**Background**

Builders of assembly and printing machines need a rotary indexing table: a power-driven ring that carries fixtures from station to station, with equipment standing in its open centre. We will sell it complete on its own frame. Some buyers will drop the indexing unit onto bases they already own.

**Goals**

- Twelve stops. A 30° step takes at most 1.1 s with 550 kg of fixtures (130 kg m²). Each rest lasts as long as the stations need.
- At 500 mm radius, stops lie within ±0.1 mm and repeat within ±0.025 mm, with no play at rest.
- At rest, stations fixed to the frame may twist the dial with 5,000 N m. A press may push down with 60 kN spread evenly round it, or a station with 5 kN anywhere at the rim.
- The dial stands within 0.4 s of a stop signal, and within 3 s of a power failure.
- The drive can be inspected with the dial in place.

**Constraints**

- Dial: 1,100 mm outside, 800 mm opening. A 500 mm column passes through the whole machine.
- Buyers' bases: nine M12 threads on a 1,110 mm circle, at 30° steps from −120° to 120°. The dial's face lies 95 mm above that face. Below that face, the bases are open on one side.
- On our frame, the dial's face is 650 to 680 mm above the floor, with 5 mm of levelling range.
- Floor space 1.3 x 1.3 m; mass up to 700 kg.
- It stands unbolted on a floor that may be oily, and must not creep.
- Indoors, two shifts a day. No oil may reach the open centre.
- Supply: the builder's 440 V three-phase inverter. A 24 V signal reports the rest. Leads unplug and cannot be swapped. IEC 60204-1 applies.
- 60 a year. A premium product: accuracy and life come before price.
- The maker is a machine shop with plate cutting and welding. It can neither grind helical surfaces nor bore hardened steel.

---

## What one step asks for

I let one turn of an input shaft make one step: 330° moves the dial and 30° rests it. At 60 rpm the step takes 330/360 = 0.92 s. With the modified sine law (acceleration factor 5.53), the peak is 5.53 x 0.524 rad / 0.917² = 3.45 rad/s². The fixtures' 130 kg m² and about 34 of the turning parts then need 164 x 3.45 = 565 N m.

Holding is the harder case. A twist of 5,000 N m is nine times the indexing torque.

## What steps and holds the ring

| Option | At these loads | Verdict |
|---|---|---|
| Geneva drive | Its pin turns 150° in 0.92 s, or 2.86 rad/s. As it enters, the dial's acceleration jumps to tan 15° x 2.86² = 2.2 rad/s², a 360 N m knock; the slots also need play | Rejected |
| Servo and toothed ring | The motor must hold 5,000 N m at rest, and tooth backlash eats into ±0.025 mm | Rejected |
| Barrel cam and rollers | Acceleration starts from zero; a straight rib locks the dial without motor torque | Chosen |

The cam lies under the rim, 440 mm from the dial's axis. Its 24 rollers stand on a 448.3 mm radius, 117 mm apart, and two pass at each step. Twelve rollers would stand 232 mm apart. Two of them, 264 mm over their outsides, would overhang this 260 mm cam even at rest.

## A rib that leaves no play

Two rollers straddle the dwell rib. It is 85.33 mm thick, so each flank stands 0.025 mm into its roller. Needle play takes 0.005 of that and the rest is grip, estimated at 2 kN. Even with rollers graded by diameter, tolerances could leave 0.9 to 3.1 kN.

At 5,000 N m one roller carries 5,000 / 0.4483 = 11.2 kN on about 16 mm of flank, roughly 1,270 N/mm². That calls for hardened tool steel. As we cannot grind a helix, the tracks are spark eroded to size after hardening and then polished.

## Fitting into 95 mm

The buyers' bases fix the stack: base plate 30, running gap 2, bearing 38, dial 25. The cam rises through a window in the plate, and the rollers run in a channel 21 deep. The cam housing hangs below.

The four-point bearing has 120 balls of 20 mm. Press and fixtures load each with about 65.4 kN / 120 / sin 45° = 0.8 kN.

The inner race could be cut straight into the wheel that carries the rollers. But hardening it would move the roller holes, whose neighbours must agree within 0.01 mm, and we cannot bore them afterwards. So the hardened race is a ring of its own, shrunk and screwed onto a wheel that stays soft.

## Keeping the motor inside the floor space

A 0.75 kW motor with a 29.96:1 right-angle reducer gives 114 N m at the camshaft. Inertia asks for about 51 N m at its peak.

Lying outward, the motor would end 440 + 133 + 259 = 832 mm from the centre and make the machine 1,400 mm long. Lying inward, it would cross the column. It therefore hangs down beside the housing.

That leaves 44 mm between its fan cowl and the bottom ring, most of which the air inlet needs. A brake would lengthen the motor, so I leave it out. The dial lies level and no weight turns it. The inverter makes the quick stop, and also stops the shaft in each dwell, when a lobe on the shaft covers a proximity switch.

The power, protector and signal plugs are M12 with S, B and A coding, so they cannot be swapped. An earth wire and bare joint faces bond motor, housing and frame.

## Standing free on an oily floor

Two plate rings and four bent channels make the frame. Its top ring is open where housing and gearmotor hang.

Four mounts stand on a 485 mm radius. Under the press, with the load shared evenly, each carries (60 + 6.1 + 5.4) / 4 = 17.9 kN, or 212 N/mm² on the 84.3 mm² of its M12 stud. Slotted rubber pads grip the floor: with friction 0.3, (620 + 550) x 9.81 x 0.3 x 0.485 = 1,670 N m.

## Pieces and processes at 60 a year

| Pieces | Material | Process, and what it asks of the shape |
|---|---|---|
| Frame rings, legs | S235 | Laser cut, bent, welded; top faced after welding |
| Mount bases, cups | C45 | Turned, drilled, zinc plated |
| Mount pads | NBR | Cut from sheet |
| Base plate | S355 | Flame cut, relieved, turned, milled |
| Cam housing | GJL-300 | Sand cast with one core and 2° draft; bores machined in one holding |
| Barrel cam | D2 | Turned, milled, hardened, eroded |
| Camshaft | 42CrMo4 | Turned, milled, ground between centres |
| Cartridges, follower washers, service plug | C45 | Turned |
| Bearing rings | 42CrMo4 | Cut from plate, turned, induction hardened, ground |
| Follower wheel | 42CrMo4 | Turned and ground; roller holes bored last |
| Loading plug | 42CrMo4 | Turned, milled, nitrided, ground |
| Dial | C45 | Flame cut, turned, drilled, ground |
| Cycle cam | C45 | Milled |
| Cover, reducer plate, plug bracket | S235 | Laser cut; bracket bent |
| Shims, switch guard | DC01 | Laser cut; shims ground, guard bent |
| Seal ring, felt | DC01, felt | Strip rolled and welded; strip wound |

Bought, among others: gearmotor, shrink disc, cam followers, taper bearings, balls and spacers, seals, locknuts, switch, plugs, glands and screws.

## Order of assembly

1. Weld and face the frame; set it on its mounts.
2. Lower the cam into the housing and pass the keyed shaft through. Fit locknuts, bearings and shimmed cartridges.
3. Dowel and screw the base plate to the housing, then lower both onto the frame. Fit the seal ring and felt.
4. Shrink the inner ring onto the wheel. Load the balls through the outer ring, pin the plug and draw in the rollers.
5. Lower the bearing with two rollers astride the rib, whose rounded crests lead them in. Fit the dial.
6. Fit the cover, the wired gearmotor, the bracket and the cables. Test the earth, set the switch and fill with oil.

## Check against the brief

- **Step time:** 0.92 s of the 1.1 s once the shaft is at full speed, but not yet shown from standstill. Run-up and stop share the 30° of dwell, which asks for 75 rad/s²; whether the drive's 200 N m peak gives that against its rotor's inertia is to be worked out, then tested. Rests can be any length.
- **Accuracy, repeatability, no play:** to be tested; the grip varies with tolerances.
- **5,000 N m at rest:** met by calculation for stations fixed to the frame. The cam bears 1,270 of the 4,000 N/mm² that ISO 76 allows hardened roller contacts at rest; the dial's eight M8 screws, the weakest screwed joint, hold 8 x 17 kN x 0.12 x 0.48 m = 7.8 kN m by friction. The bought rollers' rating is to be confirmed. Standing free, the pads slip far earlier.
- **60 kN press:** met at balls, with 0.8 kN on each against about 24 kN by ISO 76, and at studs: even if two carried it all, 424 N/mm², where class 10.9 yields at 940. Sag of the base plate over the open part of the top ring is to be tested.
- **5 kN at the rim:** to be tested. The bare machine should tip at about 7 kN over the cam housing.
- **Stopping:** to be tested; estimated 0.3 s with power and 2 s without. The price of having no brake is this coasting, so the fence's gates must stay locked meanwhile, also without power.
- **Inspection:** met for the cam, through a 292 x 108 mm opening, once the oil is drained below it; the view of the rollers is to be tested.
- **Dial and buyers' bases:** met, with the dial's 1,100 and 800 mm, its face at 95 mm and the nine holes on 1,110 mm. The head of the service plug, where worn rollers come out, stands 15 mm below the mounting face, and a base that reached under it would need a Ø50 hole there. The plug therefore sits at 142.5°, past the last thread at 120°, on the side where the bases are open. It reaches 295 mm from the machine's middle line; on the other side the gearmotor needs 367 mm.
- **Column:** met, 600 mm clear.
- **Height and levelling:** met, 659 to 665 mm, a 6 mm range.
- **Floor space:** met, 1,158 x 1,135 mm.
- **Mass:** about 620 kg without oil, estimated; to be weighed.
- **No creeping:** not shown on oil. Indexing needs a friction of 565 / 1,670 x 0.3 = 0.10; what the pads keep on an oily floor is to be measured. Quick stop and coasting are to be tested.
- **Oil, two-shift life:** to be tested.
- **Supply, signal, plugs:** met, with a 440 V motor, a 24 V switch and three plug codings. The earth and insulation tests of IEC 60204-1 are to be done.
- **Price:** not costed. Eroding each cam is slow work, the main cost of having no helical grinder. Cutting the large rings from plate also wastes steel.

Two smaller compromises remain. There is no overload clutch, and this stays open: the load of a jammed dial on the rollers must be worked out before release, and a clutch added if it passes their rating. The power cable bends at about four diameters, so it is a type with class 6 strands, rated for that where it is fixed.

design.py (build123d, millimetres) builds the pieces and their assembly, and ends with product, the parts list, where each made piece names the folder of its shop programs. Its other words: bodies: what moves as one, the first standing still; joins: how the copies of a body hold; joints: a tree, each at 0 in the pose drawn; followers: pushed along until they touch; order: each copy with the way it comes from, and how far; show: about six seconds of the product at work; pushed: stays until it is moved on; carries: the load of its use; yearly: how many are made in a year; spec: the ratings, loads, sizes and flows of such a product; drives: what moves each axis; tools: tool points with their payload; harnesses: wires and cables with their ends, holds and runs, cut to length; fills: oil, gas, sand, potting or vacuum in a vessel, not drawn. Part 1 of 4:

FILE: design.py
"""Ring rotary indexer on its frame: a barrel cam steps a 1,100 mm dial through 12 stops."""
import math

from build123d import *


# ---- Frame
FRAME_D, FRAME_BORE = 1135, 780
RING_T = 20  # the plate of both rings
TOP_T = 18  # the top ring, faced after welding
LEG_H, LEG_W, LEG_DEPTH = 490, 184, 100
LEG_T, LEG_BEND = 6, 8  # sheet and inside radius
LEG_R = 540  # to the outside of the web
LEG_ANGLES, NOTCHED_LEG_ANGLE = (45, 315), 135
NOTCH_DEPTH, NOTCH_H, NOTCH_ROUND = 60, 125, 10  # in the flange behind the cam box, so that the free end's cartridge draws straight off
DRIVE_LEG_ANGLE, DRIVE_LEG_R = 245, 531
DRIVE_LEG_SIDE = 47  # from that radius to the outside of the square flange
DRIVE_LEG_TIP = 271  # along the camshaft, to the end of the opened flange
WELD_LAND, BOX_GAP = 10, 78  # the top ring ends this far beyond a leg, and this far from the cam box for that cartridge

FOOT_H, FOOT_R = 39, 485  # height, and the radius that they stand on
FOOT_ANGLES = (45, 135, 225, 315)
MOUNT_D, MOUNT_CUP_H, MOUNT_BASE_D = 108, 21, 100
MOUNT_WALL, MOUNT_LIFT = 12, 3  # the cup's tapped roof, and how far the stud has raised it
MOUNT_PLAY, MOUNT_EDGE = 0.2, 1.5  # of the base in the cup and of the stud in its seat; chamfers
STUD_D, STUD_L, STUD_TOP, STUD_EDGE = 12, 130, 148, 1.5
SOLE_D, SOLE_T = 92, 4  # the rubber pad under each base
SOLE_ROOM, SOLE_SUNK = 93, 2  # its recess
SOLE_SLOTS, SOLE_SLOT_W, SOLE_SLOT_R = 6, 4, 22  # they let oil out from under it, and a key in to the keeper screws
KEEPER_R, KEEPER_ANGLES = 30, (0, 180)  # two shoulder screws hang the base in the cup
KEEPER_D, KEEPER_L, KEEPER_THREAD, KEEPER_THREAD_L = 6, 12, 5, 9.5  # ISO 7379
KEEPER_HEAD, KEEPER_NECK, KEEPER_KEY = (10, 4.5), (3.86, 2.4), 3  # diameter and length of head and neck; hexagon socket

# ---- Base plate
BASE_T, BORE_D = 30, 800
TONGUE_X, TONGUE_W = 590, 458
TONGUE_BLEND, TONGUE_CORNER = 15, 3
CHORD_X, CHORD_BLEND = 300, 25  # from the centre to the inner wall of the cam box
MOUNTING_R, MOUNTING_HOLE = 555, 12.5
MOUNTING_ANGLES = range(-120, 121, 30)
SPARE_HOLES = [(-315, -225), (-315, 225)]  # for a customer's own base
CHANNEL_W, CHANNEL_DEPTH = 37, 21  # the rollers run in it and oil drains along it
WINDOW_L, WINDOW_CORNER = 276, 10  # the cam rises through it
WINDOW_STEPS = [(148, 14), (114, 25.5), (66, BASE_T)]  # width and height
SERVICE_ANGLE = 142.5  # a follower comes out through a plugged hole in the channel's floor, beside the cam box, where customers' bases are open
SERVICE_D, SERVICE_PITCH, SERVICE_L = 36, 1.5, 10.5  # the plug's thread, which ends short of the rollers
SERVICE_NECK = (2.65, 33.7)  # width and diameter of its relief
SERVICE_COLLAR, SERVICE_FLATS, SERVICE_HEAD_H, SERVICE_EDGE = (44, 4), 24, 9, 1
SERVICE_RING = (36.3, 42, 2)  # copper, DIN 7603
SERVICE_ROOM = 50  # the round notch for it in the end of the top ring

# ---- Dial
DIAL_D, DIAL_T, DIAL_EDGE = 1100, 25, 1
DIAL_H = 95  # from the mounting face
DIAL_SCREW_R, DIAL_SCREWS = 480, 8
DIAL_SINK = 11  # depth of their counterbores
DIAL_DOWEL_ANGLES = (0, 180)
LIFTING_R = 464  # two M8 holes beside the dowels
LIFTING_DEPTH = 15  # they are blind, as the oil space lies under them

# ---- Output bearing: a fixed outer ring, and an inner ring on the follower wheel
BEARING_D, BEARING_H, RING_EDGE = 1083, 38, 0.5
RING_SCREW_R, RING_SCREWS, RING_SINK = 527.5, 24, 11
RING_DOWEL_ANGLES = (90, 270)
RING_JACK_ANGLES = (60, 180, 300)  # M12, for eye bolts and to jack the bearing off its sealant
RING_TAP_DEPTH, RING_DOWEL_DEPTH = 21, 20  # in the base plate
WHEEL_BORE, WHEEL_EDGE = 850, 1
WHEEL_LIFT = 2  # it turns this far over the base plate
WHEEL_H = BEARING_H - 0.3  # the dial seats on the inner ring alone
SPIGOT_R, SPIGOT_ROUND = 467, 0.6  # the wheel's seat for the inner ring, and the corner of the step in both
LEDGE_R, LEDGE_T, LEDGE_ROOM = 485, 10, 0.5  # the wheel's flange under the inner ring, and the room round it
WHEEL_SCREW_R, WHEEL_SCREWS, WHEEL_SINK = 477, 16, 12  # M8; their friction carries three times the rated torque
DIAL_TAP_DEPTH, DIAL_DOWEL_DEPTH = 19, RING_DOWEL_DEPTH  # in the inner ring
RACE_R, RACE_Z = 503, 20  # the ball circle, and its height over the base plate
RACE_GAP = 3  # between the two rings
RACE_ARC, RACE_PRELOAD = 10.4, 0.003  # the balls are squeezed so much at each contact, by about 200 N
ROOT_W, ROOT_REACH = 3, 11.5  # a groove at the root of each race holds grease and frees the grinding wheel
BALL_D, BALLS = 20, 120
SPACER_D, SPACER_L, SPACER_CUP_R = 18, 12, 10.1  # its diagonal is more than the race is wide, so it cannot turn over
ROW_SLACK = 6  # in the whole row: it lets the last ball in and the spacers grow warm
PLUG_ANGLE = 0  # the cam pushes the wheel along y, so the race bears least here, opposite the cam
PLUG_D, PLUG_PLAY, PLUG_TAP_DEPTH = 22, 0.02, 9
PLUG_RELIEF = 0.15  # its part of the race stands back, so that no ball bears on its edges
PLUG_PIN_D, PLUG_PIN_L, PLUG_PIN_R = 6, 35, 522
NIPPLE_ANGLES = (65, 245)
NIPPLE_SPOT, NIPPLE_SEAT = 10, 0.5  # spot face
NIPPLE_TAP_DEPTH, GREASE_WAY = 8, 3
LIP_Z = 14.5  # the race seals lie this far above and below the balls
LIP_W, LIP_DEPTH = 3, 4  # their grooves, clear of the hardened zone
LIP_BACK, LIP_PRESS = 3.4, 0.3  # the back is squeezed into its groove, and the lip bent by the inner ring

# ---- Dial seal
SEAL_RING_R, SEAL_RING_H = 403, 41
SEAL_RING_T, SEAL_RING_SUNK, SEAL_RING_PLAY = 2, 2.5, 0.3
FELT_T, FELT_H, FELT_GROOVE = 3, 23, 5
FELT_PRESS = 1.4  # the dial's groove presses it down by a seventh of what stands over the band
FELT_GRIP, FELT_SQUEEZE = 0.02, 0.9  # on the seal ring, and under the band
BAND_W, BAND_T, BAND_AT = 12, 0.6, 1

# ---- Followers
FOLLOWERS, PITCH_R = 24, 448.3
ROLLER_D, ROLLER_W = 31.75, 19.05  # an inch follower, 1 1/4 x 3/4, with the heavy stud
ROLLER_GAP = 1  # under the wheel
ROLLER_BORE, END_PLATE_D, END_PLATE_T = 22, 26, 2
NEEDLE_PLAY = 0.005  # a side; the rib's preload takes it up
SHANK_D, SHANK_L, SHANK_TAP_DEPTH = 19.05, 25.4, 13
SHANK_PRESS, SHANK_LEAD = 0.02, 0.5  # its hole is bored so much under the shank, within 0.005, and chamfered
FOLLOWER_KEY, FOLLOWER_SOCKET = 6.35, 6  # a hexagon in the stud's head holds it against its screw
WASHER_D, WASHER_T, WASHER_EDGE = 28, 7, 0.5
WASHER_ROOM, WASHER_SEAT = 30, 26  # counterbore in the wheel, and the height of its floor
BORE_PLUG_H, BORE_PLUG_T = 4, 1.2  # it closes the counterbore against oil, flush with the wheel

# ---- Barrel cam
STOPS, MOTION = 12, 330  # stations, and degrees of cam that move the dial
CAM_X, CAM_DROP = 440, 72  # its axis: from the dial's axis, and under the base plate
CAM_D, CAM_L, CAM_ROOT_D, CAM_BORE = 204, 260, 152, 50.8
# The rib's width (within 0.008), the studs' pitch (0.01) and the rollers' grade (0.004) leave 0.9 to 3.1 kN of preload; an index takes 0.7 off it.
RIB_PRELOAD = 0.025  # each flank stands so far into its roller: 0.02 past the needles' play, about 2 kN
CREST_R, CREST_H = 2.5, 1.5  # the flanks curve away under the crest, which spares its edge and leads the rollers in
RIB_TIP = 4  # the least thickness where a rib runs out
EASE_L, EASE = 12, 0.5  # the dwell rib's flanks fall away toward their ends, so that a roller takes its load gently
TRACK_ROOM, TRACK_FILLET = 4, 8  # clearance at the idle flank, and the radius at the foot of both
TRACKS = [(1, -290, 160), (-1, -180, 270)]  # ahead of the dwell rib and behind it; from and to, in degrees round the cam
TRACK_STEP = 5  # degrees between the sections of a track
KEY_W, KEY_L, KEY_EDGE = 12.7, 190.5, 0.6
KEY_FLOOR, KEYWAY_TOP = 18.25, 31.15  # from the axis, in the shaft and in the cam
EYE_DEPTH = 18  # M10, to lift the cam

# ---- Camshaft, each length from the middle of the cam
CAM_SEAT_END = 124
THREAD_D, THREAD_PITCH, THREAD_END = 50, 1.5, 148
COLLAR_D, SHOULDER = 48, 157
SEAL_D, SEAL_SEAT_END = 35, 214
SHAFT_END_D, DRIVE_END, FREE_END = 30, 360, 236
NECK = (5.2, 1.15, 30)  # width, depth and slope of the relief behind a thread, DIN 76
RELIEF, RELIEF_R = (2.5, 0.3, 15), 0.6  # the same at a ground shoulder, DIN 509 E
CENTRE_D, CENTRE_PILOT, CENTRE_DEPTH = 6.7, 3.15, 7  # centre holes DIN 332 A

# ---- Locknuts KM10 and tab washers MB10
LOCKNUT_D, LOCKNUT_FACE_D, LOCKNUT_T = 70, 61, 11
LOCKNUT_SLOTS, LOCKNUT_SLOT_DEPTH = 4, 2.5
TAB_WASHER_T, TAB_W, TAB_R = 1.25, 6, 22.5  # TAB_R: to the tip of the inner tab
TABS, TAB_L, TAB_ANGLE = 13, 7, 25  # the outer tabs

# ---- Taper roller bearings 32208 and their cartridges
TAPER_BORE, TAPER_OD, TAPER_T = 40, 80, 24.75
CONE_W, CUP_W, CUP_BORE = 23, 19, 64
TAPER_ANGLE, TAPER_LEAN = 14, 12  # of the cup's race, and of the rollers' axes
TAPER_ROLLERS, TAPER_ROLLER_L, CONE_RIB = 17, 15.5, 4.5
FLANGE_D = 128
FLANGE_T = 14
FLANGE_SCREW_R, FLANGE_SCREWS, FLANGE_SINK = 54, 6, 8.5
JACK_ANGLES = (0, 180)  # two M5 holes, for the switch guard or for jack screws
PILOT_D, PILOT_L = 90, 32
O_RING_BORE, O_RING_CORD, O_RING_AT = 85, 2.5, 6
SEAL_OD, SEAL_W, SEAL_SUNK = 52, 7, 0.5
SHIM_T = 2  # ground at assembly, by 0.4 more or less, until the camshaft has no end play

# ---- Cam box, about the cam's axis
BOX_W, BOX_L, BOX_H = 277, 412, 207
BOX_DRAFT, BOX_ROUND = 2, 6
BOX_WALL, BOX_FLOOR, SUMP_ROUND = 24, 14, 10
BOSS_D, BOSS_Y, BOSS_ROUND = 140, 164, 5  # round each bearing, inside
SEAT_D, SEAT_Y, LEAD_IN = 130, 191, 1  # for the cartridges
BOX_TAPS = {5: 10, 8: 15, 10: 16.5}  # thread and depth
BOX_SCREW_X, BOX_SCREW_PITCH = (-127, 128), 93
BOX_DOWEL_D, BOX_DOWEL_Y = 8, 160
BOX_SINK, BOX_DOWEL_DEPTH = 14, 17  # the screws' counterbores in the base plate, and the dowels' holes in the housing
COVER_L, COVER_H, COVER_T, COVER_CORNER = 336, 142, 4, 6
COVER_X, COVER_Z = -129.5, -23  # its seat, and its middle
COVER_SCREW_ROWS = ((42.5, 64), (128, 64), (158, 38))  # one quarter of the pattern
PRY_NOTCH, PRY_DEPTH, PRY_REACH = (16, 16, 4), 1.5, 4  # under the cover's lower edge, to lever it off its sealant
OPENING = (292, 108, 12)  # length, height and corner of the hand opening
GLASS_Y, GLASS_THREAD = -138, 19.05  # sight glass, 3/4-16
GLASS_COLLAR, GLASS_FLATS, GLASS_H, GLASS_WINDOW = (25, 2), 22, 10, 14
GLASS_THREAD_L, GLASS_NUT, GLASS_ROOM = 13, (24, 5), 34  # its nut
DRAIN, DRAIN_THREAD = (-48, -199, -116.5), 13.157  # R1/4
BREATHER, BREATHER_THREAD = (-85, 203, 45), 16.66
PORT_PITCH, PORT_DEPTH, PORT_WAY = 1.337, 14, 36
PORT_THREAD_L, MAGNET_D, MAGNET_L = 10, 7, 6  # on drain plug and breather; the plug's magnet
BREATHER_FLATS, BREATHER_HEX_H, BREATHER_H, BREATHER_BORE = 22, 10, 18, 9
PAD_X, PAD_Y, PAD_SIZE, PAD_H = 118, 208.5, (32, 24), 122  # for the reducer plate
PLATE_SCREW_X, PLATE_SCREW_PITCH = 120, 38
BRACKET_X, BRACKET_SEAT_Z, BRACKET_RECESS = 130, -125, (156, 60, 10)  # a seat in the inner wall keeps the plug bracket out of the centre opening
BRACKET_Z, BRACKET_SCREW_PITCH, EARTH_Y = -110, 70, 66  # the screws in that seat

# ---- Reducer and its plate, about the output axis
PLATE_T, PLATE_H, PLATE_X = 12, 120, (-60, 135)
PLATE_BORE, PLATE_CHAMFER = 60, 16  # it passes under the top ring
GEAR_W, GEAR_FOOT_W = 85, 100
GEAR_CORNER, GEAR_EDGE, GEAR_FOOT_ROUND = 9, 7, 12  # radii: of the outline, round both sides, and between the feet
GEAR_FLANGE_T, GEAR_NECK_D, GEAR_NECK_H = 11, 76, 70  # toward the motor
GEAR_BOSS_D, GEAR_BOSS_W = 110, 115
GEAR_OUTLINE = [(-64, 62), (-64, -51), (-19, -80), (-19, -133), (100, -133), (100, 62)]
GEAR_FEET = [[(100, 62), (68, 62), (68, 38), (80, 21), (100, 21)],
             [(100, -66), (88, -66), (72, -84), (70, -96), (100, -96)]]
GEAR_LUG = [(-64, -45), (-64, -93), (-52, -101), (-50, -124), (-15, -124), (-15, -45)]
GEAR_LUG_T, GEAR_EYE, GEAR_EYE_D = 12, (-47, -83), 18
GEAR_PLUGS = [(82, -4), (85, -117), (-48, -45)]  # oil plugs
GEAR_PLUG_D, GEAR_PLUG_H = 14, 10
GEAR_PLUG_BOSS, GEAR_PLUG_ROOM = 21, 27
GEAR_VENT = (-37, -20)
GEAR_CAP, GEAR_CAP_D, GEAR_CAP_H = (59, -27), 42, 7  # over the intermediate shaft
GEAR_SCREW_R, GEAR_SCREW_ANGLES = 47, (0, 80, 157.5, 202.5, 280)
GEAR_PIN_D, GEAR_PIN_ANGLES = 6, (58, 233)
GEAR_TAP_DEPTH, GEAR_PIN_DEPTH = 16, 10
HOLLOW_D, HOLLOW_OUT, HUB_D = 45, 2.5, 36  # the hollow shaft, how far it stands beyond each boss, and its hub
SHRINK_D, SHRINK_W, SHRINK_SCREWS = 62, 18, 5
CAP_D, CAP_TIP_D, CAP_H = 72, 69, 31
CAP_T, CAP_SUNK = 1.5, 3
CAP_SLOT, CAP_SLOT_ANGLE = (10, 2.5), -60  # width and height, for a screwdriver that levers the cap off

# ---- Motor, each length from its flange
MOTOR_X, MOTOR_Z, MOTOR_FLANGE_D = 8.5, -133, 120
MOTOR_D, MOTOR_CORE_D, MOTOR_L = 145, 118, 259
FINS, FIN_PITCH, FIN_T, FIN_D = 9, 8.6, 3, 141
FINS_FROM, RIB_W, RIB_ROUND = 43, 22, 7
SHIELD = [(MOTOR_FLANGE_D / 2, -9), (40, -14), (40, -33), (55, -38), (57, -FINS_FROM)]  # the end shield, from its flange over the neck to the stator
SHIELD_ROUND, COWL_ROUND = 4, 5
FIN_BAND_D, FIN_BAND_H = 134, 8  # the stator's end ring, in which the fins begin
SHIELD_NUT_R, SHIELD_NUT_FLATS, SHIELD_NUT_H, SHIELD_NUT_ANGLE = 50, 10, 8, 22.5  # four, under the flange
COWL_FROM, COWL_CONE, COWL_END_D = 191, 236, 100
COWL_SCREW_R, COWL_SCREW_D, COWL_SCREW_H = 66, 8, 4
COWL_NOTCH_D, COWL_NOTCH_H = 12, 14  # in each rib, over its screw
GRILLE_HOLES, GRILLE_PITCH, GRILLE_HOLE = 7, 10, 7  # air inlet
TERMINAL_IN, TERMINAL_OUT, TERMINAL_W = 66, 126, 124
TERMINAL_FROM, TERMINAL_L = 97, 146

# ---- The motor's terminal box, each level from the motor's flange
TERMINAL_FLOOR, TERMINAL_WALL, TERMINAL_CORNER = 75, 4, 4
LID_T, LID_WALL, LID_ROUND = 6, 3, 3
LID_SCREW_IN, LID_TAP_DEPTH = 9, 12  # M5, from the edges of the box
GLAND_Y, GLAND_LEVELS, GLAND_H = 102, (-175, -140), 21  # for the power cable and the protector's cable
GLAND_D, GLAND_THREAD_L, GLAND_FLATS = 16, 6, 18
GLAND_BORE, GLAND_GRIP = 10, 10  # the way through it, and the length of its seal and screen spring
ENTRY_WALL, JACKET_IN = 8, 15  # the wall that takes the glands, and how far the cables go on beyond it before their cores part
EARTH_LEVEL, EARTH_DEPTH = -108, 11  # the outer earth screw, and the depth of both earth threads
EARTH_BOSS, EARTH_BOSS_D, EARTH_BOSS_H = (0, -224), 14, 12  # for the inner one
BOARD_X, BOARD_W, BOARD_H, BOARD_RIB = -25, 58, 16, (2, 9)  # the terminal board, and the barriers between its phases
POST_D, POST_H, POST_SUNK, POST_PITCH = 4, 12, 8, 18  # its nine studs
POST_NUT, POST_WASHER = (7, 3.2), (4.3, 9, 0.8)
LINK_W, LINK_T = 9, 0.8  # a link is as thick as a ring terminal
BLOCK_AT, BLOCK_SIZE = (-25, -124), (16.5, 15, 13)  # the protector's two-pole terminal
BLOCK_PITCH, BLOCK_WAY, BLOCK_WAY_H, BLOCK_WAY_DEPTH = 8, 2.8, 5, 6  # its wire holes

# ---- Cycle switch and plugs
CYCLE_HUB_D, CYCLE_BORE, CYCLE_W = 48, SHAFT_END_D + 0.02, 18
CYCLE_LOBE_R, CYCLE_BLEND = 31, 5.5
SWITCH_AT, SWITCH_GAP = 17, 1  # from the cartridge, and from the lobe
SWITCH_L, SWITCH_THREAD, SWITCH_HOLE = 60, 42, 12.5
GUARD_W, GUARD_H, GUARD_T = 84, 38, 2
GUARD_WALL_W, GUARD_FOOT = 74, 62
BRACKET_W, BRACKET_T, BRACKET_CORNER = 104, 4, 4
BRACKET_TOP, BRACKET_DROP, BRACKET_OUT = 12, 205, 44  # from its screws; the screened cables arch between cam box and plugs
BRACKET_NECK, BRACKET_SHOULDER = 45, 85  # the web widens between these depths under its screws
WING_Y, WING_FOOT = 94, 155  # its edge toward the motor, and the depth at which that ends
SHELF_Y, SHELF_RISE = -48, 20  # the middle of the shelf, and the plain web over it
PLUG_OUT, PLUG_PITCH, PLUG_HOLE, PLUG_BODY_L = 27, 35, 16.5, 28
PLUG_THREAD_D, PLUG_THREAD_L, PLUG_FLATS, PLUG_NUT = 16, 12, 19, (20, 4)  # in the bracket
SOCKET_D, SOCKET_BORE, SOCKET_H, PIN_D, PIN_CIRCLE = 12, 8.2, 9, 1, 5  # the face of an M12 plug, IEC 61076-2
LUG_T, LUG_BARREL, LUG_NECK, LUG_L = 1, 5.6, 7.5, 14  # earth lugs
LUG_EYE, LUG_HOLE, LUG_W = 9.5, 5.3, 4.5

# ---- Cables and their clips
POWER_CABLE_D, PROTECTOR_CABLE_D, SWITCH_CABLE_D = 8.5, 6.1, 5
LEAD_SLOPE = 35  # both motor cables climb so steeply from gland to clip
CLIP_BORES = (8, 6, 6, 5, 5)  # one P-clip on the power cable, two on the protector's, two on the switch's
CLIP_SIZES = {8: (12.5, 4.7, 281), 6: (11.5, 4, 275), 5: (11.5, 3.6, 272)}  # by bore: from its axis to the screw, and the rubber's straight and arc
CLIP_W, CLIP_T, CLIP_BEND, CLIP_HOLE, CLIP_GAP = 12, 0.8, 1.5, 5.3, 0.2  # the band, and the gap between its legs
LINER_T, LINER_W = 1.5, 14.4
MOTOR_CLIP_Y = 78  # on the bracket, where the motor cables reach it
WEB_CLIPS = [(-10, -90, -25), (-90, -100, 245)]  # y, z and slope of the bracket's clips over the protector's plug and the switch's
FLOOR_CLIP, FLOOR_CLIP_ANGLE = (65, 175), 55  # under the cam box near the switch; its screw goes up into the end wall, clear of the oil

# ---- Fasteners
THREADS = {  # pitch, tapping drill, clearance hole, counterbore
    4: (0.7, 3.3, 4.5, 8),
    5: (0.8, 4.2, 5.5, 10),
    6: (1, 5, 6.6, 11),
    8: (1.25, 6.8, 9, 14),
    10: (1.5, 8.5, 11, 17.5),
    12: (1.75, 10.2, 13.5, 20),
}
CAP_HEADS = {5: (8.5, 4), 8: (13, 6), 10: (16, 8), 12: (18, 10)}  # diameter, key
SUNK_HEAD_D = 17.92  # ISO 10642 M8
SET_SCREW_L, SWITCH_NUT_T, M5_WASHER_T = 8, 6, 1
LOCK_WASHER = (5.1, 9.2, 1.2)  # DIN 127 B for M5, pressed flat
DRILL_POINT = 0.3  # of its diameter, at 118 degrees
DOWEL_D = 10
DOWEL_L = 40
DOWEL_ROOM = 2  # under a dowel in its blind hole
DOWEL_SLIP = 0.03  # the part that is lowered onto two dowels has its holes so much over size, E7
DIAMOND_LAND, DIAMOND_RELIEF = 2, 0.5  # the second pin of each pair bears only across the line between them, and forgives 0.07 of pitch
PRESS, IRON_PRESS = 0.03, 0.02  # holes that keep a dowel or a bearing cup are finished so much under size
RUBBER_PRESS, CAP_PRESS = 0.3, 0.05  # rubber-cased seals (DIN 3760) and the sheet cap are sold so much over their bores

# ---- Levels that follow from the sizes
Z_MOUNT = SOLE_T - SOLE_SUNK
Z_LEG = FOOT_H + RING_T
Z_BASE = Z_LEG + LEG_H + TOP_T
Z_DECK = Z_BASE + BASE_T
Z_WHEEL = Z_DECK + WHEEL_LIFT
Z_RACE = Z_DECK + RACE_Z
Z_TOP = Z_BASE + DIAL_H
Z_DIAL = Z_TOP - DIAL_T
Z_FELT = Z_DIAL + FELT_GROOVE - FELT_H + FELT_PRESS
Z_CAM = Z_BASE - CAM_DROP

# ---- Faces and grooves that follow from the sizes
MOUNT_BASE_H = FOOT_H - MOUNT_WALL - MOUNT_LIFT - Z_MOUNT
MOUNT_SEAT = Z_MOUNT + MOUNT_BASE_H - (STUD_TOP - STUD_L)  # its depth, for the stud's tip
KEEPER_SINK = MOUNT_BASE_H + 2 * MOUNT_LIFT - KEEPER_L  # from the sole; the heads end the levelling travel while the skirt still guides
BOX_INNER_X = CAM_X - CHORD_X
BOX_MIDDLE = BOX_INNER_X - BOX_W / 2
FLANGE_Y = SEAT_Y + SHIM_T
FACE_Y = FLANGE_Y + FLANGE_T
GEAR_Y = PAD_Y + PLATE_T + GEAR_BOSS_W / 2
HUB_FROM = GEAR_BOSS_W / 2 + HOLLOW_OUT
FELT_R = SEAL_RING_R + SEAL_RING_T
RING_BORE_R, INNER_RING_R = RACE_R + RACE_GAP / 2, RACE_R - RACE_GAP / 2
PLUG_R = RACE_R + PLUG_RELIEF
PLUG_L = BEARING_D / 2 - NIPPLE_SEAT - PLUG_R  # from the middle of its race
TAPER_APEX = -CUP_BORE / 2 / math.tan(math.radians(TAPER_ANGLE))  # where races and rollers meet the axis, from the cup's back
COVER_RECESS = (COVER_L + 2, COVER_H + 2, COVER_CORNER + 1)
DIAL_GROOVE = (FELT_R - 0.5, FELT_R + FELT_T + 0.5, 0, FELT_GROOVE)  # radii and levels
LIP_GROOVES = [(RACE_R, RING_BORE_R + LIP_DEPTH, z - LIP_W / 2, z + LIP_W / 2) for z in (RACE_Z - LIP_Z, RACE_Z + LIP_Z)]
O_RING_GROOVE = (PILOT_D / 2 - 0.8 * O_RING_CORD, PILOT_D / 2, -O_RING_AT - 0.65 * O_RING_CORD, -O_RING_AT + 0.65 * O_RING_CORD)
BASE_GROOVES = [  # radii and depth
    (PITCH_R - CHANNEL_W / 2, PITCH_R + CHANNEL_W / 2, CHANNEL_DEPTH),
    (SEAL_RING_R - SEAL_RING_PLAY, FELT_R + SEAL_RING_PLAY, SEAL_RING_SUNK),
]
SHAFT_SLOTS = [  # middle, length, width and floor: for the key, then for the inner tabs of the tab washers
    (0, KEY_L, KEY_W, KEY_FLOOR),
    *[(s * (CAM_SEAT_END + SHOULDER) / 2, SHOULDER - CAM_SEAT_END + TAB_W, TAB_W + 0.2, TAB_R - 0.3) for s in (-1, 1)],
]

# ---- Patterns
FOLLOWER_PITCH = 360 / FOLLOWERS
FOLLOWER_ANGLES = [(k + 0.5) * FOLLOWER_PITCH for k in range(FOLLOWERS)]
DIAL_SCREW_ANGLES = [(k + 0.5) * 360 / DIAL_SCREWS for k in range(DIAL_SCREWS)]
WHEEL_SCREW_ANGLES = [(k + 0.5) * 360 / WHEEL_SCREWS for k in range(WHEEL_SCREWS)]
RING_SCREW_ANGLES = [(k + 0.5) * 360 / RING_SCREWS for k in range(RING_SCREWS)]
FLANGE_SCREW_ANGLES = [(k + 0.5) * 360 / FLANGE_SCREWS for k in range(FLANGE_SCREWS)]
BALL_PITCH = 360 / BALLS
BALL_TURNS = [k * BALL_PITCH for k in range(BALLS - 1, -1, -1)]  # from the loading hole, in the order of loading
SPACER_TURNS = [turn - BALL_PITCH / 2 for turn in BALL_TURNS]
BOX_SCREWS = [(x, k * BOX_SCREW_PITCH) for x in BOX_SCREW_X for k in range(-2, 3)]
BOX_DOWELS = list(zip(BOX_SCREW_X, (BOX_DOWEL_Y, -BOX_DOWEL_Y)))
BOX_DOWEL_ANGLE = math.degrees(math.atan2(-2 * BOX_DOWEL_Y, BOX_SCREW_X[1] - BOX_SCREW_X[0]))  # of the line between them
COVER_SCREWS = [(s * y, t * z) for y, z in COVER_SCREW_ROWS for s in (-1, 1) for t in (-1, 1)]
PLATE_SCREWS = [(PLATE_SCREW_X, k * PLATE_SCREW_PITCH) for k in (-1, 0, 1)]
BRACKET_SCREWS = [s * BRACKET_SCREW_PITCH / 2 for s in (-1, 1)]
PLUGS = [SHELF_Y + k * PLUG_PITCH for k in (1, 0, -1)]  # power, thermal protector, cycle switch
LID_SCREWS = [(s * (TERMINAL_W / 2 - LID_SCREW_IN), t * (TERMINAL_L / 2 - LID_SCREW_IN)) for s in (-1, 1) for t in (-1, 1)]
PHASE_ROWS = [k * POST_PITCH for k in (-1, 0, 1)]
POSTS = [(k * POST_PITCH, row) for k in (1, 0, -1) for row in PHASE_ROWS]  # T1 to T3, T7 to T9, T4 to T6

UP, DOWN = (Align.CENTER, Align.CENTER, Align.MIN), (Align.CENTER, Align.CENTER, Align.MAX)


# ---- Features that several pieces share
def polar(radius, angle):
    return radius * math.cos(math.radians(angle)), radius * math.sin(math.radians(angle))


def circle_of(radius, angles, z=0):
    return [Pos(*polar(radius, a), z) for a in angles]


def facing(origin, way, across=(1, 0, 0)):
    """A place whose z points along way."""
    return Location(Plane(origin, x_dir=across, z_dir=way))


def section(*points):
    """Half a section through the z axis, to revolve."""
    with BuildSketch(Plane.XZ) as half:
        with BuildLine():
            Polyline(*points, close=True)
        make_face()
    return half.sketch


def ring_section(inner, outer, low, high, edge=0):
    """A rectangle between those radii and levels, to revolve; edge chamfers it."""
    with BuildSketch(Plane.XZ) as half:
        with Locations(((inner + outer) / 2, (low + high) / 2)):
            Rectangle(outer - inner, high - low)
        if edge:
            chamfer(half.vertices(), edge)
    return half.sketch


def folded(plane, points, thickness, radius):
    """The section of a folded sheet about its middle line; radius is the inside one."""
    with BuildSketch(plane) as sheet:
        with BuildLine():
            FilletPolyline(*points, radius=radius + thickness / 2)
        trace(line_width=thickness)
    return sheet.sketch


def hexagon(across_flats, z=0):
    with BuildSketch(Plane.XY.offset(z)) as flats:
        RegularPolygon(across_flats / 2, 6, major_radius=False)
    return flats.sketch


def drilled(d, depth):
    Cylinder(d / 2, depth, align=DOWN, mode=Mode.SUBTRACT)


def tapped(d, depth):
    pitch, core = THREADS[d][:2]
    drilled(d, depth)
    drilled(core, depth + 2 * pitch)
    with Locations((0, 0, -depth - 2 * pitch)):
        Cone(0, core / 2, DRILL_POINT * core, align=DOWN, mode=Mode.SUBTRACT)


def counterbored(d, sink, depth):
    drilled(THREADS[d][2], depth)
    drilled(THREADS[d][3], sink)


def countersunk(depth):
    """For an M8 countersunk screw."""
    drilled(THREADS[8][2], depth)
    Cone(0, SUNK_HEAD_D / 2, SUNK_HEAD_D / 2, align=DOWN, mode=Mode.SUBTRACT)


# ---- Frame
def make_bottom_ring():
    with BuildPart() as ring:
        revolve(ring_section(FRAME_BORE / 2, FRAME_D / 2, 0, RING_T), Axis.Z)
        with Locations(*circle_of(FOOT_R, FOOT_ANGLES, RING_T)):
            drilled(THREADS[STUD_D][2], RING_T)
    return ring.part


def make_top_ring():
    end_x, end_y, far = -CHORD_X - WELD_LAND, BOX_L / 2 + BOX_GAP, FRAME_D / 2 + 10
    slant = (LEG_W / 2 + WELD_LAND) * math.sqrt(2)  # the end runs beside the flange of the leg at 135 degrees
    with BuildPart() as ring:
        revolve(ring_section(FRAME_BORE / 2, FRAME_D / 2, 0, TOP_T), Axis.Z)
        with BuildSketch():  # open for the cam box and the gearmotor
            Polygon((end_x, -far), (end_x, end_y), (-slant - end_y, end_y), (-far, far - slant), (-far, -far), align=None)
        extrude(amount=TOP_T, mode=Mode.SUBTRACT)
        with Locations(*circle_of(MOUNTING_R, MOUNTING_ANGLES, TOP_T)):
            drilled(12, TOP_T)  # M12, through
        with Locations(*circle_of(PITCH_R, [SERVICE_ANGLE], TOP_T)):
            drilled(SERVICE_ROOM, TOP_T)
    return ring.part


def leg_line():
    """A channel; the outside of its web lies on x = 0."""
    web, side = -LEG_T / 2, (LEG_W - LEG_T) / 2
    return [(-LEG_DEPTH, -side), (web, -side), (web, side), (-LEG_DEPTH, side)]


def make_leg():
    with BuildPart() as leg:
        extrude(folded(Plane.XY, leg_line(), LEG_T, LEG_BEND), LEG_H, dir=(0, 0, 1))
    return leg.part


def make_notched_leg():
    with BuildPart() as leg:
        add(make_leg())
        with BuildSketch(Plane.XZ):
            with Locations((-LEG_DEPTH, LEG_H)):
                RectangleRounded(2 * NOTCH_DEPTH, 2 * NOTCH_H, NOTCH_ROUND)
        extrude(amount=-LEG_W, mode=Mode.SUBTRACT)
    return leg.part


def drive_leg_line():
    """A channel with one flange opened out, parallel to the camshaft; the outside of its web lies on x = 0."""
    web, side, flange_x = -LEG_T / 2, DRIVE_LEG_SIDE - LEG_T / 2, -CHORD_X + LEG_T / 2
    cos, sin = polar(1, DRIVE_LEG_ANGLE)
    tip = (flange_x * cos - DRIVE_LEG_TIP * sin - DRIVE_LEG_R, -flange_x * sin - DRIVE_LEG_TIP * cos)
    corner = (web, ((DRIVE_LEG_R + web) * cos - flange_x) / sin)
    return [tip, corner, (web, side), (-LEG_DEPTH, side)]


def make_drive_leg():
    with BuildPart() as leg:
        extrude(folded(Plane.XY, drive_leg_line(), LEG_T, LEG_BEND), LEG_H, dir=(0, 0, 1))
    return leg.part


def make_mount_pad():
    with BuildPart() as pad:
        with BuildSketch():
            Circle(SOLE_D / 2)
            with PolarLocations(SOLE_SLOT_R, SOLE_SLOTS):
                SlotOverall(SOLE_D / 2, SOLE_SLOT_W, align=(Align.MIN, Align.CENTER), mode=Mode.SUBTRACT)
        extrude(amount=SOLE_T)
    return pad.part


def make_mount_base():
    with BuildPart() as base:
        Cylinder(MOUNT_BASE_D / 2, MOUNT_BASE_H, align=UP)
        chamfer(base.edges().filter_by(GeomType.CIRCLE), MOUNT_EDGE)
        with Locations((0, 0, MOUNT_BASE_H)):
            drilled(STUD_D + MOUNT_PLAY, MOUNT_SEAT)
        with Locations(facing((0, 0, 0), (0, 0, -1))):
            drilled(SOLE_ROOM, SOLE_SUNK)
            with Locations(*circle_of(KEEPER_R, KEEPER_ANGLES)):
                counterbored(KEEPER_D, KEEPER_SINK, MOUNT_BASE_H)
    return base.part


def make_mount_cup():
    """Its skirt begins on z = 0, and the frame stands on its roof, which is tapped M12."""
    with BuildPart() as cup:
        Cylinder(MOUNT_D / 2, MOUNT_CUP_H, align=UP)
        chamfer(cup.edges().filter_by(GeomType.CIRCLE), MOUNT_EDGE)
        Cylinder((MOUNT_BASE_D + MOUNT_PLAY) / 2, MOUNT_CUP_H - MOUNT_WALL, align=UP, mode=Mode.SUBTRACT)
        Hole(STUD_D / 2)
        with Locations(*circle_of(KEEPER_R, KEEPER_ANGLES, MOUNT_CUP_H)):
            drilled(KEEPER_THREAD, MOUNT_WALL)  # M5, through
    return cup.part


def make_mount_stud():
    with BuildPart() as stud:
        add(make_set_screw(STUD_D, STUD_L))
        chamfer(stud.edges().filter_by(GeomType.CIRCLE).sort_by(Axis.Z)[-1], STUD_EDGE)
    return stud.part


def make_keeper_screw():
    """Its shoulder seats on z = 0."""
    (head_d, head_h), (neck_d, neck_l) = KEEPER_HEAD, KEEPER_NECK
    with BuildPart() as screw:
        revolve(section((0, KEEPER_L), (KEEPER_D / 2, KEEPER_L), (KEEPER_D / 2, 0), (KEEPER_THREAD / 2, 0), *shank(KEEPER_THREAD, KEEPER_THREAD_L)), Axis.Z)
        revolve(ring_section(neck_d / 2, KEEPER_D, -neck_l, 0), Axis.Z, mode=Mode.SUBTRACT)
        with Locations((0, 0, KEEPER_L)):
            Cylinder(head_d / 2, head_h, align=UP)
        chamfer(screw.edges().group_by(Axis.Z)[-1], 0.4)
        extrude(hexagon(KEEPER_KEY, KEEPER_L + head_h), -0.55 * head_h, mode=Mode.SUBTRACT)
    return screw.part


# ---- Base plate, bearing and dial
def base_outline():
    with BuildSketch() as outline:
        Circle(FRAME_D / 2)
        Rectangle(TONGUE_X, TONGUE_W, align=(Align.MAX, Align.CENTER))
        fillet(outline.vertices().group_by(Axis.X)[1], TONGUE_BLEND)
        fillet(outline.vertices().group_by(Axis.X)[0], TONGUE_CORNER)
    return outline.sketch


def base_opening():
    """The chord carries the inner wall of the cam box."""
    with BuildSketch() as opening:
        Circle(BORE_D / 2)
        with Locations((-CHORD_X, 0)):
            Rectangle(BORE_D, BORE_D, align=(Align.MAX, Align.CENTER), mode=Mode.SUBTRACT)
        fillet(opening.vertices().group_by(Axis.X)[0], CHORD_BLEND)
    return opening.sketch


def make_base_plate():
    """Its underside is the mounting face: Ø12.5 holes for M12."""
    with BuildPart() as plate:
        extrude(base_outline(), BASE_T)
        extrude(base_opening(), BASE_T, mode=Mode.SUBTRACT)
        for inner, outer, depth in BASE_GROOVES:
            revolve(ring_section(inner, outer, BASE_T - depth, BASE_T), Axis.Z, mode=Mode.SUBTRACT)
        for width, height in WINDOW_STEPS:
            with BuildSketch():
                with Locations((-CAM_X, 0)):
                    RectangleRounded(width, WINDOW_L, WINDOW_CORNER)
            extrude(amount=height, mode=Mode.SUBTRACT)
        with Locations(*circle_of(MOUNTING_R, MOUNTING_ANGLES, BASE_T), *[(x, y, BASE_T) for x, y in SPARE_HOLES]):
            drilled(MOUNTING_HOLE, BASE_T)
        with Locations(*[(x - CAM_X, y, BASE_T) for x, y in BOX_SCREWS]):
            counterbored(10, BOX_SINK, BASE_T)
        with Locations(*[(x - CAM_X, y, BASE_T) for x, y in BOX_DOWELS]):
            drilled(BOX_DOWEL_D + DOWEL_SLIP, BASE_T)
        with Locations(*circle_of(RING_SCREW_R, RING_SCREW_ANGLES, BASE_T)):
            tapped(10, RING_TAP_DEPTH)
        with Locations(*circle_of(RING_SCREW_R, RING_DOWEL_ANGLES, BASE_T)):
            drilled(DOWEL_D - PRESS, RING_DOWEL_DEPTH)
        with Locations(*circle_of(PITCH_R, [SERVICE_ANGLE], BASE_T)):
            drilled(SERVICE_D, BASE_T)  # M36 x 1.5, whose core passes a roller
    return plate.part


def service_plug_line():
    """Half its outline, from the end of the thread to the collar's rim."""
    r, rim, edge = SERVICE_D / 2, SERVICE_COLLAR[0] / 2, SERVICE_EDGE
    return [(r - edge, SERVICE_L), (r, SERVICE_L - edge), (r, 0), (rim, 0), (rim, -SERVICE_COLLAR[1])]


def make_service_plug():
    """The collar bears on z = 0. A standard plug's thread would stand in the rollers' way."""
    (neck_w, neck_d), collar = SERVICE_NECK, SERVICE_COLLAR[1]
    with BuildPart() as plug:
        revolve(section((0, SERVICE_L), *service_plug_line(), (0, -collar)), Axis.Z)
        revolve(ring_section(neck_d / 2, SERVICE_D, 0, neck_w), Axis.Z, mode=Mode.SUBTRACT)
        extrude(hexagon(SERVICE_FLATS, -collar), -SERVICE_HEAD_H)
    return plug.part


def race_arc():
    """How far the centre of each arc lies beyond the ball's, across and up, and how far from the ball's centre two arcs meet."""
    shift = (RACE_ARC - BALL_D / 2 + RACE_PRELOAD) / math.sqrt(2)
    return shift, math.sqrt(RACE_ARC**2 - shift**2) - shift

def race_section(radius, z):
    """The ball race: four arcs, each of which touches the ball at 45 degrees, and the two root grooves."""
    _, tip = race_arc()
    tips = [(radius + tip, z), (radius, z + tip), (radius - tip, z), (radius, z - tip)]
    with BuildSketch(Plane.XZ) as race:
        with BuildLine():
            for start, end in zip(tips, tips[1:] + tips[:1]):
                RadiusArc(start, end, -RACE_ARC)
        make_face()
        with Locations((radius, z)):
            SlotOverall(2 * ROOT_REACH, ROOT_W)
    return race.sketch


def radial(radius, angle, z):
    """A place on a rim, whose z points outward."""
    return facing((*polar(radius, angle), z), (*polar(1, angle), 0), (0, 0, 1))


def make_outer_ring():
    with BuildPart() as ring:
        revolve(ring_section(RING_BORE_R, BEARING_D / 2, 0, BEARING_H, RING_EDGE), Axis.Z)
        revolve(race_section(RACE_R, RACE_Z), Axis.Z, mode=Mode.SUBTRACT)
        for groove in LIP_GROOVES:
            revolve(ring_section(*groove), Axis.Z, mode=Mode.SUBTRACT)
        with Locations(*circle_of(RING_SCREW_R, RING_SCREW_ANGLES, BEARING_H)):
            counterbored(10, RING_SINK, BEARING_H)
        with Locations(*circle_of(RING_SCREW_R, RING_DOWEL_ANGLES, BEARING_H)):
            drilled(DOWEL_D + DOWEL_SLIP, BEARING_H)
        with Locations(*circle_of(RING_SCREW_R, RING_JACK_ANGLES, BEARING_H)):
            drilled(12, BEARING_H)  # M12, through
        with Locations(radial(BEARING_D / 2, PLUG_ANGLE, RACE_Z)):  # loading hole, H7
            drilled(PLUG_D, BEARING_D / 2 - RACE_R)
        with Locations(*circle_of(PLUG_PIN_R, [PLUG_ANGLE], BEARING_H)):
            drilled(PLUG_PIN_D - PRESS, BEARING_H)
        with Locations(*[radial(BEARING_D / 2, a, RACE_Z) for a in NIPPLE_ANGLES]):  # grease ways
            drilled(NIPPLE_SPOT, NIPPLE_SEAT)
            tapped(6, NIPPLE_TAP_DEPTH)
            drilled(GREASE_WAY, BEARING_D / 2 - RACE_R)
    return ring.part


def stepped_section(inner, outer, height, step, way):
    """A ring with a step at that radius, to revolve: the follower wheel's opens up and outward (way 1), the inner ring's down and inward (way -1)."""
    with BuildSketch(Plane.XZ) as half:
        with Locations(((inner + outer) / 2, height / 2)):
            Rectangle(outer - inner, height)
        with Locations((step + way * height / 2, LEDGE_T + way * height / 2)):
            Rectangle(height, height, mode=Mode.SUBTRACT)
        chamfer(half.vertices().sort_by_distance((step, LEDGE_T, 0))[1:], WHEEL_EDGE)
        fillet(half.vertices().sort_by_distance((step, LEDGE_T, 0))[0], SPIGOT_ROUND)
    return half.sketch


def make_inner_ring():
    # The shop bores nothing after hardening, so the race is a ring of its own on a wheel that stays soft
    with BuildPart() as ring:
        revolve(stepped_section(SPIGOT_R, INNER_RING_R, BEARING_H, LEDGE_R + LEDGE_ROOM, -1), Axis.Z)
        revolve(race_section(RACE_R, RACE_Z - WHEEL_LIFT), Axis.Z, mode=Mode.SUBTRACT)
        with Locations(*circle_of(WHEEL_SCREW_R, WHEEL_SCREW_ANGLES, BEARING_H)):
            counterbored(8, WHEEL_SINK, BEARING_H)
        with Locations(*circle_of(DIAL_SCREW_R, DIAL_SCREW_ANGLES, BEARING_H)):
            tapped(8, DIAL_TAP_DEPTH)
        with Locations(*circle_of(DIAL_SCREW_R, DIAL_DOWEL_ANGLES, BEARING_H)):
            drilled(DOWEL_D - PRESS, DIAL_DOWEL_DEPTH)
    return ring.part


def make_follower_wheel():
    """The studs' holes are bored last, from the spigot that centres the race: neighbours within 0.01, the circle within 0.02 of the race."""
    with BuildPart() as wheel:
        revolve(stepped_section(WHEEL_BORE / 2, LEDGE_R, WHEEL_H, SPIGOT_R + PRESS / 2, 1), Axis.Z)
        with Locations(*circle_of(PITCH_R, FOLLOWER_ANGLES, WHEEL_H)):
            drilled(WASHER_ROOM, WHEEL_H - WASHER_SEAT)
        with Locations(*[place * Rot(180, 0, 0) for place in circle_of(PITCH_R, FOLLOWER_ANGLES)]):
            CounterSinkHole((SHANK_D - SHANK_PRESS) / 2, SHANK_D / 2 + SHANK_LEAD, WHEEL_H, 90)
        with Locations(*circle_of(WHEEL_SCREW_R, WHEEL_SCREW_ANGLES, LEDGE_T)):
            drilled(8, LEDGE_T)  # M8, through
    return wheel.part


def make_loading_plug():
    """It lies along x, and its inner end completes the race."""
    dial_axis = Axis((-RACE_R, 0, 0), (0, 0, 1))
    with BuildPart() as plug:
        with BuildSketch(Plane.YZ):
            Circle((PLUG_D - PLUG_PLAY) / 2)
        extrude(amount=PLUG_L)
        chamfer(plug.edges().group_by(Axis.X)[-1], RING_EDGE)
        with Locations((-RACE_R, 0, 0)):
            Cylinder(RING_BORE_R, 2 * PLUG_D, rotation=(0, 0, 180), mode=Mode.SUBTRACT)
        revolve(race_section(0, 0).rotate(dial_axis, -5), dial_axis, 10, mode=Mode.SUBTRACT)
        with Locations((PLUG_PIN_R - PLUG_R, 0, PLUG_D / 2)):
            drilled(PLUG_PIN_D, PLUG_D)  # H7
        with Locations(radial(PLUG_L, 0, 0)):  # to draw it out
            tapped(6, PLUG_TAP_DEPTH)
    return plug.part


def make_ball():
    with BuildPart() as ball:
        Sphere(BALL_D / 2)
    return ball.part


def make_ball_spacer():
    web = 2 * RACE_R * math.sin(math.radians(BALL_PITCH / 2)) - BALL_D - ROW_SLACK / BALLS
    with BuildPart() as spacer:
        Cylinder(SPACER_D / 2, SPACER_L)
        with Locations(*[(0, 0, s * (web / 2 + SPACER_CUP_R)) for s in (-1, 1)]):
            Sphere(SPACER_CUP_R, mode=Mode.SUBTRACT)
    return spacer.part


def make_race_seal():
    """Its back sits in the outer ring, and its lip bears on the inner ring."""
    lip, bore, half = INNER_RING_R - LIP_PRESS, RING_BORE_R, LIP_W / 2
    with BuildPart() as seal:
        revolve(ring_section(bore, bore + LIP_DEPTH - 0.5, -LIP_BACK / 2, LIP_BACK / 2), Axis.Z)
        revolve(section((bore, half), (bore - 0.5, 0.4), (lip, half), (lip, half - 0.7), (bore, -half)), Axis.Z)
    return seal.part


def make_follower_stud():
    """The stud of a cam follower, with its end plates; z = 0 bears on the wheel."""
    low = -ROLLER_GAP - ROLLER_W
    with BuildPart() as stud:
        Cylinder(SHANK_D / 2, SHANK_L, align=UP)
        chamfer(stud.edges().group_by(Axis.Z)[-1], 0.5)
        Cylinder(END_PLATE_D / 2, -low, align=DOWN)
        revolve(ring_section(ROLLER_BORE / 2, END_PLATE_D, low + END_PLATE_T, -ROLLER_GAP - END_PLATE_T), Axis.Z, mode=Mode.SUBTRACT)
        with Locations((0, 0, SHANK_L)):
            tapped(8, SHANK_TAP_DEPTH)
        extrude(hexagon(FOLLOWER_KEY, low), FOLLOWER_SOCKET, mode=Mode.SUBTRACT)
    return stud.part


def make_follower_roller():
    """The shell of a cam follower, with its needles."""
    top, low, recess = -ROLLER_GAP, -ROLLER_GAP - ROLLER_W, END_PLATE_T + 0.05
    with BuildPart() as roller:
        revolve(ring_section(ROLLER_BORE / 2 + NEEDLE_PLAY, ROLLER_D / 2, low, top, 0.5), Axis.Z)
        with Locations((0, 0, top), (0, 0, low + recess)):
            drilled(END_PLATE_D + 0.2, recess)
    return roller.part


def make_follower_washer():
    with BuildPart() as washer:
        Cylinder(WASHER_D / 2, WASHER_T, align=UP)
        chamfer(washer.edges().filter_by(GeomType.CIRCLE), WASHER_EDGE)
        with Locations((0, 0, WASHER_T)):
            countersunk(WASHER_T)
    return washer.part


def make_bore_plug():
    """It is pressed in over a follower's screw; its closed face lies on z = 0."""
    with BuildPart() as plug:
        Cylinder((WASHER_ROOM + RUBBER_PRESS) / 2, BORE_PLUG_H, align=DOWN)
        chamfer(plug.edges().filter_by(GeomType.CIRCLE), WASHER_EDGE)
        with Locations((0, 0, -BORE_PLUG_T)):
            drilled(WASHER_ROOM - 2 * BORE_PLUG_T, BORE_PLUG_H)
    return plug.part


def make_seal_ring():
    with BuildPart() as ring:
        revolve(ring_section(SEAL_RING_R, FELT_R, 0, SEAL_RING_H), Axis.Z)
    return ring.part


def make_felt_seal():
    with BuildPart() as felt:
        revolve(ring_section(FELT_R - FELT_GRIP, FELT_R + FELT_T, 0, FELT_H), Axis.Z)
    return felt.part


def make_worm_band():
    inner = FELT_R + FELT_T - FELT_SQUEEZE
    with BuildPart() as band:
        revolve(ring_section(inner, inner + BAND_T, 0, BAND_W), Axis.Z)
        with Locations((inner + 5, 0, BAND_W / 2)):
            Box(9.5, 18, BAND_W)
            Cylinder(4, 30, rotation=(90, 0, 0))
    return band.part


def make_dial_ring():
    """It is sold blank: it comes off its dowels to be drilled for the customer's fixtures."""
    with BuildPart() as dial:
        revolve(ring_section(BORE_D / 2, DIAL_D / 2, 0, DIAL_T, DIAL_EDGE), Axis.Z)
        revolve(ring_section(*DIAL_GROOVE), Axis.Z, mode=Mode.SUBTRACT)
        with Locations(*circle_of(DIAL_SCREW_R, DIAL_SCREW_ANGLES, DIAL_T)):
            counterbored(8, DIAL_SINK, DIAL_T)
        with Locations(*circle_of(DIAL_SCREW_R, DIAL_DOWEL_ANGLES, DIAL_T)):
            drilled(DOWEL_D + DOWEL_SLIP, DIAL_T)
        with Locations(*circle_of(LIFTING_R, DIAL_DOWEL_ANGLES, DIAL_T)):
            tapped(8, LIFTING_DEPTH)  # for eye bolts DIN 580 M8
    return dial.part


# ---- Cam and camshaft: z runs along the shaft, and x points at the rollers in mid dwell
def dial_angle(cam):
    """The modified sine law: degrees of dial after so many degrees of cam from mid dwell."""
    turns, rest = divmod(cam, 360)
    u = min(max((rest - (360 - MOTION) / 2) / MOTION, 0), 1)
    if 1 / 8 < u < 7 / 8:
        rise = 2 + math.pi * u - 9 / 4 * math.sin(math.pi * (4 * u + 1) / 3)
    else:
        rise = 4 * round(u) + math.pi * u - math.sin(4 * math.pi * u) / 4
    return 360 / STOPS * (turns + rise / (4 + math.pi))


def flank(track, along, radius, side):
    """The z of one side of a track, so many degrees along it and at that radius.
    The side on the dwell rib is the envelope of the roller; the idle side stands clear of it."""
    cam, across, reach = along, 0, side * (ROLLER_D / 2 - RIB_PRELOAD)
    for _ in range(30):  # the line of contact lies beside the cam's crown, by the lead angle
        place = math.radians(track * FOLLOWER_PITCH / 2 + dial_angle(cam))
        speed = PITCH_R * (dial_angle(cam + 0.05) - dial_angle(cam - 0.05)) / 0.1
        lead = math.atan2(speed * math.cos(place), math.sqrt(radius**2 - across**2) - speed * math.sin(place))
        across = CAM_X - PITCH_R * math.cos(place) - reach * math.sin(lead)
        cam = along + math.degrees(math.asin(across / radius))
    z = reach * math.cos(lead) - PITCH_R * math.sin(place)
    run_out = min(max(abs(z) - CAM_L / 2 + EASE_L, 0) / EASE_L, 2)
    return z + side * (EASE * run_out**3 if side == track else TRACK_ROOM)


def track_section(track, along):
    """A track in the plane through the axis, so many degrees along it."""
    floor, top, steps = CAM_ROOT_D / 2 - 1, CAM_D / 2 - CREST_H, [0, 0.25, 0.5, 0.75, 1]
    radii = [(floor + TRACK_FILLET) * (1 - step) + top * step for step in steps]
    low, high = ([(r, flank(track, along, r, side)) for r in radii] for side in (-1, 1))
    with BuildSketch(Plane.XZ.rotated((0, 0, -along))) as gap:
        with BuildLine():
            root = Line((floor, high[0][1] - TRACK_FILLET), (floor, low[0][1] + TRACK_FILLET))
            RadiusArc(root @ 1, low[0], -TRACK_FILLET)
            RadiusArc(high[0], root @ 0, -TRACK_FILLET)
            sides = [Edge.make_spline(side, parameters=steps) for side in (low, high)]
            add(sides)
            crests = [JernArc(side @ 1, side % 1, CREST_R, way * 60) for side, way in zip(sides, (-1, 1))]
            Line(*[crest @ 1 for crest in crests])
        make_face()
    return gap.sketch.face()


def make_barrel_cam():
    """Two right-hand tracks with the dwell rib between them, which two rollers straddle at every angle.
    Bore 50.8 H7, with a keyway for a 12.7 square key."""
    # The shop grinds no helical flank, so after hardening dwell and motion are spark eroded to size as one face, and polished
    half = CAM_L / 2
    with BuildPart() as cam:
        revolve(ring_section(CAM_ROOT_D / 2 - 0.5, CAM_D / 2, -half, half), Axis.Z)
        for track, first, last in TRACKS:
            loft([track_section(track, along) for along in range(first, last + 1, TRACK_STEP)], mode=Mode.SUBTRACT)
            for end in (-1, 1):  # the ribs end blunt where a track runs out
                tip = next(a for a in range(0, -end * 360, -end) if end * flank(track, a, CAM_D / 2, end) > half - RIB_TIP)
                blunt = ring_section(CAM_ROOT_D / 2 - 2, CAM_D / 2 + 2, end * half - 20, end * half + 20)
                revolve(blunt.rotate(Axis.Z, -tip), Axis((0, 0, 0), (0, 0, end)), 20, mode=Mode.SUBTRACT)
        Cylinder(CAM_ROOT_D / 2, CAM_L)  # the floor of the tracks
        Hole(CAM_BORE / 2)
        with BuildSketch():
            RectangleRounded(KEYWAY_TOP, KEY_W, KEY_EDGE, align=(Align.MIN, Align.CENTER))
        extrude(amount=half, both=True, mode=Mode.SUBTRACT)
        with Locations(radial(CAM_D / 2, 0, 0)):  # for a lifting eye
            tapped(10, EYE_DEPTH)
    return cam.part
